We supply clinical and research laboratories with sample tubes in kits, and our customers want one test tube rack that takes all of them. The rack stands on the bench, travels in a sample carrying case and is washed and sterilised between batches.

1. Volume: 30,000 racks a year.
2. Kits come in fifties. Each rack holds 50 large tubes, 13 to 17 mm in diameter and 75 to 170 mm tall, with round or conical ends (13x75, 13x100, 16x100, 15 ml conical). They stand within 5 degrees of upright.
3. Beside every large tube, and at the same time, it holds a 1.5 ml microtube upright. These have a 13 mm rim, measure 38 mm from rim to tip and fit a standard hole of 11.0 to 11.6 mm.
4. At least 20 places also take rimless tubes of 8 to 11 mm, which must stay in when the rack is lifted.
5. A 75 mm tube stands at least 5 mm proud, so that fingers can grip it.
6. The rack fits a case bay of 290 x 150 x 80 mm (length, width, height) and weighs at most 250 g empty.
7. It is lifted by its ends with 15 N of filled tubes. A hand resting on the top with 20 N leaves no lasting bend.
8. Empty racks store into one another, each further rack adding at most 30 mm to the row.
9. It survives steam at 121 °C (empty), storage from -50 to +50 °C, detergent, 70% ethanol and dilute bleach. Rinse water must run out.

We are a labware maker with moulding, thermoforming, machining and assembly on site. Outside suppliers cover toolmaking, sheet metal, wire forms, extrusions, rubber and fasteners.

The designer's answer:

**What the tubes ask for**

A large tube needs a stop under its end and a hole near its top. A microtube needs only a hole smaller than its 13 mm rim, with 38 mm of free depth below. The large tubes' 15 N goes straight into the bench until the rack is lifted; then the base carries it. The harder load is a 20 N hand on the top.

Height is set by the shortest tube. A rack that filled the 80 mm bay would bury a 75 mm tube, so the top goes at 68 mm.

**Fitting a hundred tubes into the bay**

The large hole is 18 mm, 1 mm over the widest tube. The small one is 11.2 mm, inside the standard range. Set side by side in line, with 14.4 mm between centres and a 2.5 mm web to the next pair, they need a pitch of 31.5 mm. Ten pairs along the length then take 9 × 31.5 + 29 = 312.5 mm, and five across the width take 155 mm. Neither fits the bay.

Set diagonally, the small hole falls in the gap between four large ones. The pitch drops to 24 mm both ways, and the narrowest web is still 2.6 mm at the holes' throats. Ten columns by five rows fit on a plate of 250 x 136 mm. At 14.4 mm the two holes just run into each other, which would leave sharp points, so a blunt 4 mm waist joins them into a figure eight. It is too narrow for a microtube to slip through.

**Three tiers folded from one strip**

A block with 50 deep wells would hold the tubes, but blocks cannot store into one another. Three level plates on posts need joints that trap liquid. Moulded in one piece, their middle plate would need pins working between the tiers.

Sloping the middle plate solves both problems. Top, rear wall, guide plate, front wall and base form a Z seen from the end, with two open wedges. A second rack slides in from the rear, base over base and top over top.

The slope is 17.5 degrees, and it is bounded on both sides:
- The nested rack sits 4 mm higher, the thickness of the top, and its guide plate must clear the first one's 3.15 mm of upright thickness. The step is (4 + 3.15) / tan 17.5° = 22.7 mm. At 12 degrees it would be 33 mm, over the limit.
- With a 12 mm front wall, the second row has 40.0 mm under the top's upper face for a microtube. At 20 degrees it would have 37.5 mm, and the tip would touch.

**Keeping the Z from closing**

A bare Z is a spring. Take polypropylene at 1,400 MPa, a 4 mm top, a 3 mm guide plate and no holes. A 20 N load along the free edge sinks it 20 × 132³ / (3 × 1,400) × (1/1,333 + 1/562) = 28 mm, and the holes make that worse.

So a diagonal brace at each end ties the top's free side to the base's free side and crosses the guide plate. Full end panels would be stiffer, but the panels of two nested racks would need the same space. Nested braces lie 22.7 × sin 36° + 4 × cos 36° = 16.6 mm apart, so bars 16 mm wide pass each other. They stand outside the plates with 1.2 mm of clearance on their inner faces, which leaves them about 2.8 mm thick at the ends and 3.8 mm in the middle.

Between the braces the free edge must span the length itself. Only 7.6 mm of plate lies in front of the first holes. A rib 4 mm wide and 2 mm high more than doubles that strip's second moment of area, from 40 to about 95 mm⁴.

**Where each tube lands**

Each large tube ends in an 8 mm through hole in the base. Between every four of these seats is a 15 mm drain, 36 in all. A 13 mm tube put in at 15 degrees would reach a drain (64 × tan 15° = 17 mm), so the guide plate has an 18 mm hole plumb under each large one, flared on its uphill side to lead the tube in.

Under the small holes the guide plate differs by row. The two front rows are plain, and microtubes hang clear of them. Rows three and four have conical seats of 7.5 mm, which stop a rimless 8 mm tube from reaching the drain below. In the rear row an 11.2 mm hole lets small tubes through to the closed margin of the base.

**Material and mould**

Polypropylene bears steam at 121 °C, bleach, ethanol and detergent. Polycarbonate suffers from repeated steam and alkaline detergent, and polyethylene softens too close to 121 °C.

At 30,000 a year, injection moulding in a single cavity is enough: at a minute a shot it runs 500 hours. The mould opens across the rack's width, and each half fills one wedge. An 18 mm hole in the sloping plate spans 18 × tan 17.5° = 5.7 mm of height, more than the plate's 3.15 mm, so the halves can meet through it without pins. A nearly level step in each hole gives them a face to shut on. The 7.5 mm seats span only 2.4 mm, so there the halves meet because the step also relieves the plate from below on the uphill side.

The process asks for these things in the shape:
- The rack lies tilted by 1 degree in the mould. That drafts the top's underside and the base's upper face together, with no change in thickness.
- The plates narrow by 1 degree a side toward their walls, which also leads a nested rack in.
- One slide forms the top's holes and another the base's, both with 1.5 degrees of draft.
- Plates and upright walls stay at 3 to 4 mm away from the rib and the guide holes, and the inside corners between them are rounded.

**From mould to box**

Nothing is bought and nothing is assembled. The halves close, the slides go in, and the shot is injected and cooled. The slides draw, the halves open and the rack is ejected. The sprue is trimmed, the rack cools standing flat, and it is gauged and packed.

**Check against the brief**

1. Volume: met, with one cavity.
2. Fifty large tubes: met. The loosest, 13 mm, can move 2.6 mm at the top, 56 mm above its pivot, so it leans under 3 degrees.
3. Microtube alongside: met for tubes up to 16 mm. A 17 mm tube needs 15.0 mm between centres and has 14.9 mm plus the microtube's own play, so this is to be tested; if they bind, the 14.4 mm between the holes' centres must grow. Microtubes in row four stand on their cones with the rim a few millimetres up.
4. Rimless tubes: met, 30 places in rows three to five. In the rear row a tube shorter than 65 mm sinks below the top, so short ones go in rows three and four.
5. Grip: met. A 13x75 tube sinks 1.4 mm into its seat and stands 8.6 mm proud.
6. Size and mass: met, at 260 x 136 x 70 mm over braces and rib, and about 220 cm³ × 0.905 = 200 g.
7. Loads: to be tested. A 20 N hand on the free edge is estimated to give 17 MPa against a yield of 30 MPa, but it sinks the edge by about 16 mm while it rests there. Carried full, the base's rear edge should sink about 3 mm.
8. Nesting: met, at 22.7 mm. A free-standing row should stop at six racks: their common centre lies 57 mm behind the first rack's middle, inside its 68 mm half width. Longer rows need a prop.
9. Chemicals and draining: met, since polypropylene bears all three liquids and every hole goes through; a film on the level plates still has to dry. Steam: the material bears 121 °C, but how far the hot rack sags under its own weight isn't shown. That must be worked out, and measured over repeated cycles, before release. Storage at +50 °C: met, far below the steam's 121 °C and with the large tubes standing on the base. Storage at -50 °C is to be tested for knocks, as polypropylene turns brittle in the cold; if the rack cracks, it needs a tougher grade.

**Known weak spots**

- The middle of the free edge is soft, an estimated 0.8 mm per newton, yet the brief lets a hand rest there. This stays open until the 20 N test; if a bend remains, the rib must be made higher.
- Pressing a stiff snap cap shut in row four may yield the web beside the seat at about 20 N. That web must be thickened, or the buyer asked whether such caps can be closed in the front rows or in the hand.
- The slim tip of a 15 ml conical tube passes its seat and stands on the bench, then settles about 4 mm when the rack is lifted.
- A wide tube cap overhangs the microtube beside it, so the large tube comes out first.
- The mould's flanks shut at only 1 degree and must be watched for flash.
- Hot polypropylene creeps, so the rack cools flat and empty after steam.

design.py (build123d, millimetres) builds the pieces and their assembly, and ends with product, the parts list, where each made piece names the folder of its shop programs. Its other words: bodies: what moves as one, the first standing still; order: each copy with the way it comes from, and how far; carries: the load of its use; yearly: how many are made in a year; spec: the ratings, loads, sizes and flows of such a product.

FILE: design.py
"""Z-shaped universal test tube rack: one polypropylene moulding with 50 double places."""
from math import cos, isclose, radians, tan

from build123d import *


LENGTH, WIDTH, HEIGHT = 250, 136, 68  # over the plates' middle, without braces and rib
CORNER_R, WALL_WRAP = 10, 55  # the walls follow the corners for so many degrees
WALL = 3  # base, guide plate, front and rear wall
TOP_T = 4  # kept a little full to bear a thumb
DRAFT = 1  # the plates narrow toward their walls, and so lead into another rack
HOLE_DRAFT = 1.5  # in the top and the base, and on the rib
FRONT_H = 12
SLOPE = 17.5  # guide plate
BEND_R, ROOT_R = 1.5, 1.25  # outside and inside of the bends
RIB_L, RIB_W, RIB_H, RIB_R, RIB_RAMP = 230, 4, 2, 0.7, 3  # along the top's free edge
BRACE_W, BRACE_ANGLE, BRACE_Y = 16, 36, 56  # width, slant, reach from the middle
BRACE_R, BLEND_R = 1, 2  # its edges and roots; into the plates' ends
BRACE_OUT = 5  # beyond the plates' ends, kept a little full to bear a hand's squeeze
NEST_GAP = 1.2  # inside a brace, so that another rack's plates slide in past it

COLUMNS, ROWS, PITCH = 10, 5, 24
LARGE_D = 18  # tubes of 13 to 17: 13x75, 13x100, 16x100, 15 ml conical
SMALL_D = 11.2  # tubes of 8 to 11: the standard rack hole for 1.5 and 2 ml microtubes
LOBE_GAP, LOBE_ANGLE, WAIST = 14.4, 45, 4  # a 17 tube passes a microtube's 13 rim
LEAD_IN = 0.5  # at each mouth
SEAT_D, DRAIN_D = 8, 15  # through the base
CUP_D = 7.5  # conical seat in the guide plate: keeps a rimless 8 tube out of the drain below
SMALL_GUIDES = [None, None, CUP_D, CUP_D, SMALL_D]  # guide plate under the small lobes, from the front row
FLARE = 11  # degrees: the guide holes' lead-in, and the seats' cone, that of a 1.5 ml microtube
STEP_DOWN, STEP_ANGLE = 0.7, 4  # the step that relieves a guide hole's uphill half from below: land, rise

TAPER, HOLE_TAPER = tan(radians(DRAFT)), tan(radians(HOLE_DRAFT))
FRONT, REAR, END = -WIDTH / 2, WIDTH / 2, LENGTH / 2
INSIDE = REAR - WALL  # inner face of the front and the rear wall
OUTER, CEILING, CREST = END + BRACE_OUT, HEIGHT - TOP_T, HEIGHT + RIB_H
GUIDE_T = WALL / cos(radians(SLOPE))  # measured upright
LOBE = LOBE_GAP * cos(radians(LOBE_ANGLE))
SHIFT = (LOBE + SMALL_D / 2 - LARGE_D / 2) / 2  # centres the figure eights on the top
ROW_Y = [(row - (ROWS - 1) / 2) * PITCH - SHIFT for row in range(ROWS)]
UPPER, LOWER = 1, -1  # the folds of the Z, by the side on which their wall stands


def guide_z(y):
    """Height of the guide plate's upper face."""
    return FRONT_H + (y - FRONT) * tan(radians(SLOPE))


GUIDE_MIDDLE = Plane((0, 0, guide_z(0) - GUIDE_T / 2)).rotated((SLOPE, 0, 0))


def z_section():
    """End view: base, front wall, guide plate, rear wall, top and edge rib."""
    with BuildSketch() as z:
        Polygon((FRONT, 0), (REAR, 0), (REAR, WALL), (-INSIDE, WALL),
                (-INSIDE, guide_z(-INSIDE) - GUIDE_T), (REAR, guide_z(REAR) - GUIDE_T),
                (REAR, HEIGHT), (FRONT + RIB_W, HEIGHT),
                (FRONT + RIB_W - RIB_H * HOLE_TAPER, CREST), (FRONT + (TOP_T + RIB_H) * HOLE_TAPER, CREST),
                (FRONT, CEILING), (INSIDE, CEILING), (INSIDE, guide_z(INSIDE)), (FRONT, FRONT_H), align=None)
        fillet([v for v in z.vertices() if isclose(abs(v.X), INSIDE)], ROOT_R)
        front, *_, rear = z.vertices().group_by(Axis.X)
        fillet(front.sort_by(Axis.Y)[:2] + rear.sort_by(Axis.Y)[-2:], BEND_R)
        *_, deck, crest = z.vertices().group_by(Axis.Y)
        fillet(crest + deck.sort_by(Axis.X)[:1], RIB_R)
    return z.sketch


def plan(fold, margin=0):
    """A fold from above, narrowing toward its wall."""
    front, rear = (END + margin - fold * y * TAPER for y in (FRONT, REAR))
    with BuildSketch() as outline:
        Polygon((-front, FRONT), (front, FRONT), (rear, REAR), (-rear, REAR), align=None)
    return outline.sketch


def room(fold, reach, radius=0):
    """The wedge of air in a fold, from brace to brace and so far to the front and the rear."""
    plate, under = (CEILING, 0) if fold == UPPER else (WALL, GUIDE_T)
    with BuildPart() as wedge:
        with BuildSketch(Plane.YZ):
            Polygon((-reach, plate), (reach, plate), (reach, guide_z(reach) - under),
                    (-reach, guide_z(-reach) - under), align=None)
        extrude(amount=OUTER, both=True)
        extrude(plan(fold, NEST_GAP), HEIGHT, mode=Mode.INTERSECT)
        if radius:
            fillet(wedge.edges().group_by(Axis.Y)[1], radius)
    return wedge.part


def brace():
    """Stock for the right brace, from the top's free edge to the base's, a little crowned outside."""
    half, root, edge = BRACE_W / 2, END - WALL, OUTER - BRACE_W * TAPER
    with BuildPart() as bar:
        with BuildSketch(Plane((0, 0, HEIGHT / 2)).rotated((90 - BRACE_ANGLE, 0, 0))) as section:
            Polygon((root, -half), (edge, -half), (OUTER, 0), (edge, half), (root, half), align=None)
            fillet(section.vertices().group_by(Axis.X)[1], BRACE_R)
        extrude(amount=WIDTH, both=True)
        with Locations((0, 0, HEIGHT / 2)):
            Box(2 * LENGTH, 2 * BRACE_Y, HEIGHT, mode=Mode.INTERSECT)
    return bar.part


def wall_end(fold):
    """Stock for the right end of a fold's wall, which follows the corner and ends square."""
    x, y = END - CORNER_R - (REAR - CORNER_R) * TAPER, fold * (REAR - CORNER_R)
    with BuildPart() as end:
        with BuildSketch(Plane.YZ.offset(x)), Locations((fold * REAR, HEIGHT / 2)):
            Rectangle(2 * WALL, HEIGHT - 2 * WALL)
        revolve(axis=Axis((x, y, 0), (0, 0, -fold)), revolution_arc=WALL_WRAP)
        split(bisect_by=GUIDE_MIDDLE, keep=Keep.TOP if fold == UPPER else Keep.BOTTOM)
    return end.part


def frame():
    """The braced Z, before its holes."""
    wall_ends, right_brace = [wall_end(UPPER), wall_end(LOWER)], brace()
    rooms = [room(fold, BRACE_Y, BRACE_R) for fold in (UPPER, LOWER)]
    with BuildPart() as envelope:
        for fold in UPPER, LOWER:
            with BuildSketch(Plane(GUIDE_MIDDLE.origin)) as outline:
                add(plan(fold))
                fillet(outline.vertices(), CORNER_R)
            extrude(amount=fold * HEIGHT)
    with BuildPart() as z:
        with BuildSketch(Plane.YZ):
            add(z_section())
        extrude(amount=OUTER, both=True)
        # the edge rib ramps down before the corners
        with BuildSketch(Plane.XZ):
            Polygon((RIB_L / 2, HEIGHT), (OUTER, HEIGHT), (OUTER, CREST), (RIB_L / 2 - RIB_RAMP, CREST), align=None)
            mirror(about=Plane.YZ)
        extrude(amount=WIDTH / 2, both=True, mode=Mode.SUBTRACT)
        # rounded corners, through all three tiers
        add(wall_ends)
        mirror(wall_ends, about=Plane.YZ)
        add(envelope.part, mode=Mode.INTERSECT)
        # a brace at each end, blended into the ends and the faces of the plates that it crosses
        add(right_brace)
        mirror(right_brace, about=Plane.YZ)
        slanted = z.edges().filter_by(Axis.Y.located(Rot(-BRACE_ANGLE, 0, 0)), tolerance=2 * DRAFT)
        fillet([e for e in slanted if abs(abs(e.center().X) - END) < NEST_GAP and e.length > WALL], BLEND_R)
        add(rooms, mode=Mode.SUBTRACT)
    return z.part


def figure_eight():
    """One opening in the top: two drafted lobes with their lead-ins, and a blunt waist."""
    with BuildPart() as opening:
        with BuildSketch(Plane((LOBE_GAP / 2, 0, CEILING))):
            Rectangle(LOBE_GAP, WAIST)
        extrude(amount=TOP_T)
        draft(opening.faces().filter_by(Axis.Y), Plane.XY.offset(CEILING), -HOLE_DRAFT)
        for d, x in (LARGE_D, 0), (SMALL_D, LOBE_GAP):
            throat = x + d / 2
            mouth = throat + (TOP_T - LEAD_IN) * HOLE_TAPER
            with BuildSketch(Plane.XZ):
                Polygon((x, CEILING), (throat, CEILING), (mouth, HEIGHT - LEAD_IN), (mouth + LEAD_IN, HEIGHT),
                        (x, HEIGHT), align=None)
            revolve(axis=Axis((x, 0, 0), (0, 0, 1)))
    return opening.part.rotate(Axis.Z, 180 - LOBE_ANGLE)


def half_hole(d, flare, fold):
    """A guide hole on one side of its step: half round toward that fold's wall, running out toward its mouth."""
    run = PITCH / 2
    with BuildPart() as half:
        with BuildSketch():
            with BuildLine():
                arc = CenterArc((0, 0), d / 2, fold * 90 - 90 + STEP_ANGLE, 180 - 2 * STEP_ANGLE)
                Polyline(arc @ 1, arc @ 1 + (arc % 1) * run, arc @ 0 - (arc % 0) * run, arc @ 0)
            make_face()
        extrude(amount=2 * WALL, both=True)
        if flare:
            draft(half.faces().sort_by(Axis.Z)[1:-1], Plane.XY, -flare)
        split(bisect_by=Plane.XY.rotated((STEP_ANGLE, 0, 0)), keep=Keep.TOP if fold == UPPER else Keep.BOTTOM)
    return half.part


def guide_holes(fold):
    """That fold's halves of all the holes in the guide plate, each plumb under its lobe."""
    column = [(LARGE_D, SHIFT, y) for y in ROW_Y]
    column += [(d, SHIFT - LOBE, y + LOBE) for d, y in zip(SMALL_GUIDES, ROW_Y) if d]
    holes = []
    for d, x, y in column:
        half = half_hole(d, FLARE if fold == UPPER or d == CUP_D else 0, fold)
        holes += [place * Pos(x, y, guide_z(y) - STEP_DOWN) * half for place in GridLocations(PITCH, 0, COLUMNS, 1)]
    return holes


def top_holes():
    """The tube places."""
    opening = figure_eight()
    return [Pos(SHIFT, -SHIFT) * place * opening for place in GridLocations(PITCH, PITCH, COLUMNS, ROWS)]


def base_holes():
    """A seat under each large lobe, and a drain between each four seats."""
    return [Pos(SHIFT, -SHIFT, WALL / 2) * place * Cone(d / 2 + WALL * HOLE_TAPER, d / 2, WALL)
            for d, fewer in ((SEAT_D, 0), (DRAIN_D, 1))
            for place in GridLocations(PITCH, PITCH, COLUMNS - fewer, ROWS - fewer)]


def make_rack():
    tiers = top_holes(), guide_holes(UPPER) + guide_holes(LOWER), base_holes()
    with BuildPart() as rack:
        add(frame())
        for holes in tiers:
            add(holes, mode=Mode.SUBTRACT)
    return rack.part


if __name__ == "__main__":
    assembly = Compound(children=[
        Location((0, 0, 0)) * make_rack(),  # Rack-1
    ])

# where a hand works: the front left opening, and the right brace
FIRST_X = SHIFT - (COLUMNS - 1) / 2 * PITCH
AT_LARGE = [FIRST_X, ROW_Y[0], HEIGHT]
AT_SMALL = [FIRST_X - LOBE, ROW_Y[0] + LOBE, HEIGHT]
MID_X, FRONT_Y, REAR_Y = SHIFT + PITCH / 2 - LOBE, ROW_Y[0] + LOBE, ROW_Y[-1] + LOBE  # small lobes at mid length
AT_BRACE = [OUTER, 0, HEIGHT / 2]
TUBE_N, MICROTUBE_N, RACK_N, LOAD_N = 0.2, 0.02, 2, 15  # weights: filled tubes, the empty rack, a full load
SLIDE_N = 0.5  # one rack's friction on another
THUMB_N, CAP_N = 20, 35  # a hand resting on the top; a snap cap pressed shut in the rack
TUBE_TRAVEL, MICROTUBE_TRAVEL, NEST_TRAVEL, LIFT = 66, 38, 113, 100


def act(name, mate, at, travel, first, last=None, **more):
    """Nothing clamps or catches: the hand feels weight and friction, negative where the move runs by itself."""
    return {"act": name, "mate": mate, "at": at, "from": 0, "to": travel, "by": ["weight"],
            "curve": [[0, first], [travel, last or first]], "source": "worked", **more}


product = {
    "name": "Z-shaped universal test tube rack",
    "yearly": 30000,
    "pieces": {"Rack": {"folder": "rack", "material": "PP medical", "finish": "#a9bedc plastic"}},
    "bodies": {"rack": ["Rack-1"]},
    "order": [{"put": ["Rack-1"]}],
    "carries": [{"on": ["Rack-1"], "newtons": LOAD_N}],  # fifty filled tubes, which stand on the base
    "spec": {
        "size": [2 * OUTER, WIDTH, CREST],
        "grams": 200,
        "mates": [["Rack-1", "tube 1.5 hole"], ["Rack-1", "tube 2 hole"]],
        "wetted": ["Rack-1"],  # by spills and washing only, the sample stays in its tube
        "meets": ["water", "ethanol", "bleach", "autoclave"],
        "range_c": [-50, 121],  # cold storage to steam, autoclaved empty
        "celsius": [-50, 50],  # storage
        "drop_mm": 900,  # off a bench
        # the top's free edge; a microtube's rim in the rear row; its tip in the front row, once the top has given
        "loads": [{"on": "Rack-1", "newtons": newtons, "way": [0, 0, -1], "at": at} for newtons, at in (
            (THUMB_N, [0, FRONT + RIB_W / 2, CREST]),
            (CAP_N, [MID_X, REAR_Y + SMALL_D / 2 + LEAD_IN, HEIGHT]),
            (CAP_N, [MID_X, FRONT_Y, guide_z(FRONT_Y)]))],
        # the nesting force changes with the overhang, given as a straight line
        "acts": [
            act("slide off the nested row", "second rack", AT_BRACE, NEST_TRAVEL, SLIDE_N, RACK_N,
                grip="Rack-1", by=["friction", "weight"]),
            act("tube into hole", "test tube, diameter 16 mm", AT_LARGE, TUBE_TRAVEL, -TUBE_N, hold="Rack-1"),
            act("microtube into hole", "tube 1.5", AT_SMALL, MICROTUBE_TRAVEL, -MICROTUBE_N, hold="Rack-1"),
            act("lift", "bench", AT_BRACE, LIFT, RACK_N, grip="Rack-1"),  # empty; it only stands on the bench
            act("tube from hole", "test tube, diameter 16 mm", AT_LARGE, TUBE_TRAVEL, TUBE_N, hold="Rack-1"),
            act("microtube from hole", "tube 1.5", AT_SMALL, MICROTUBE_TRAVEL, MICROTUBE_N, hold="Rack-1"),
            act("slide into the nested row", "second rack", AT_BRACE, NEST_TRAVEL, RACK_N, SLIDE_N,
                grip="Rack-1", by=["weight", "friction"]),
        ],
    },
}
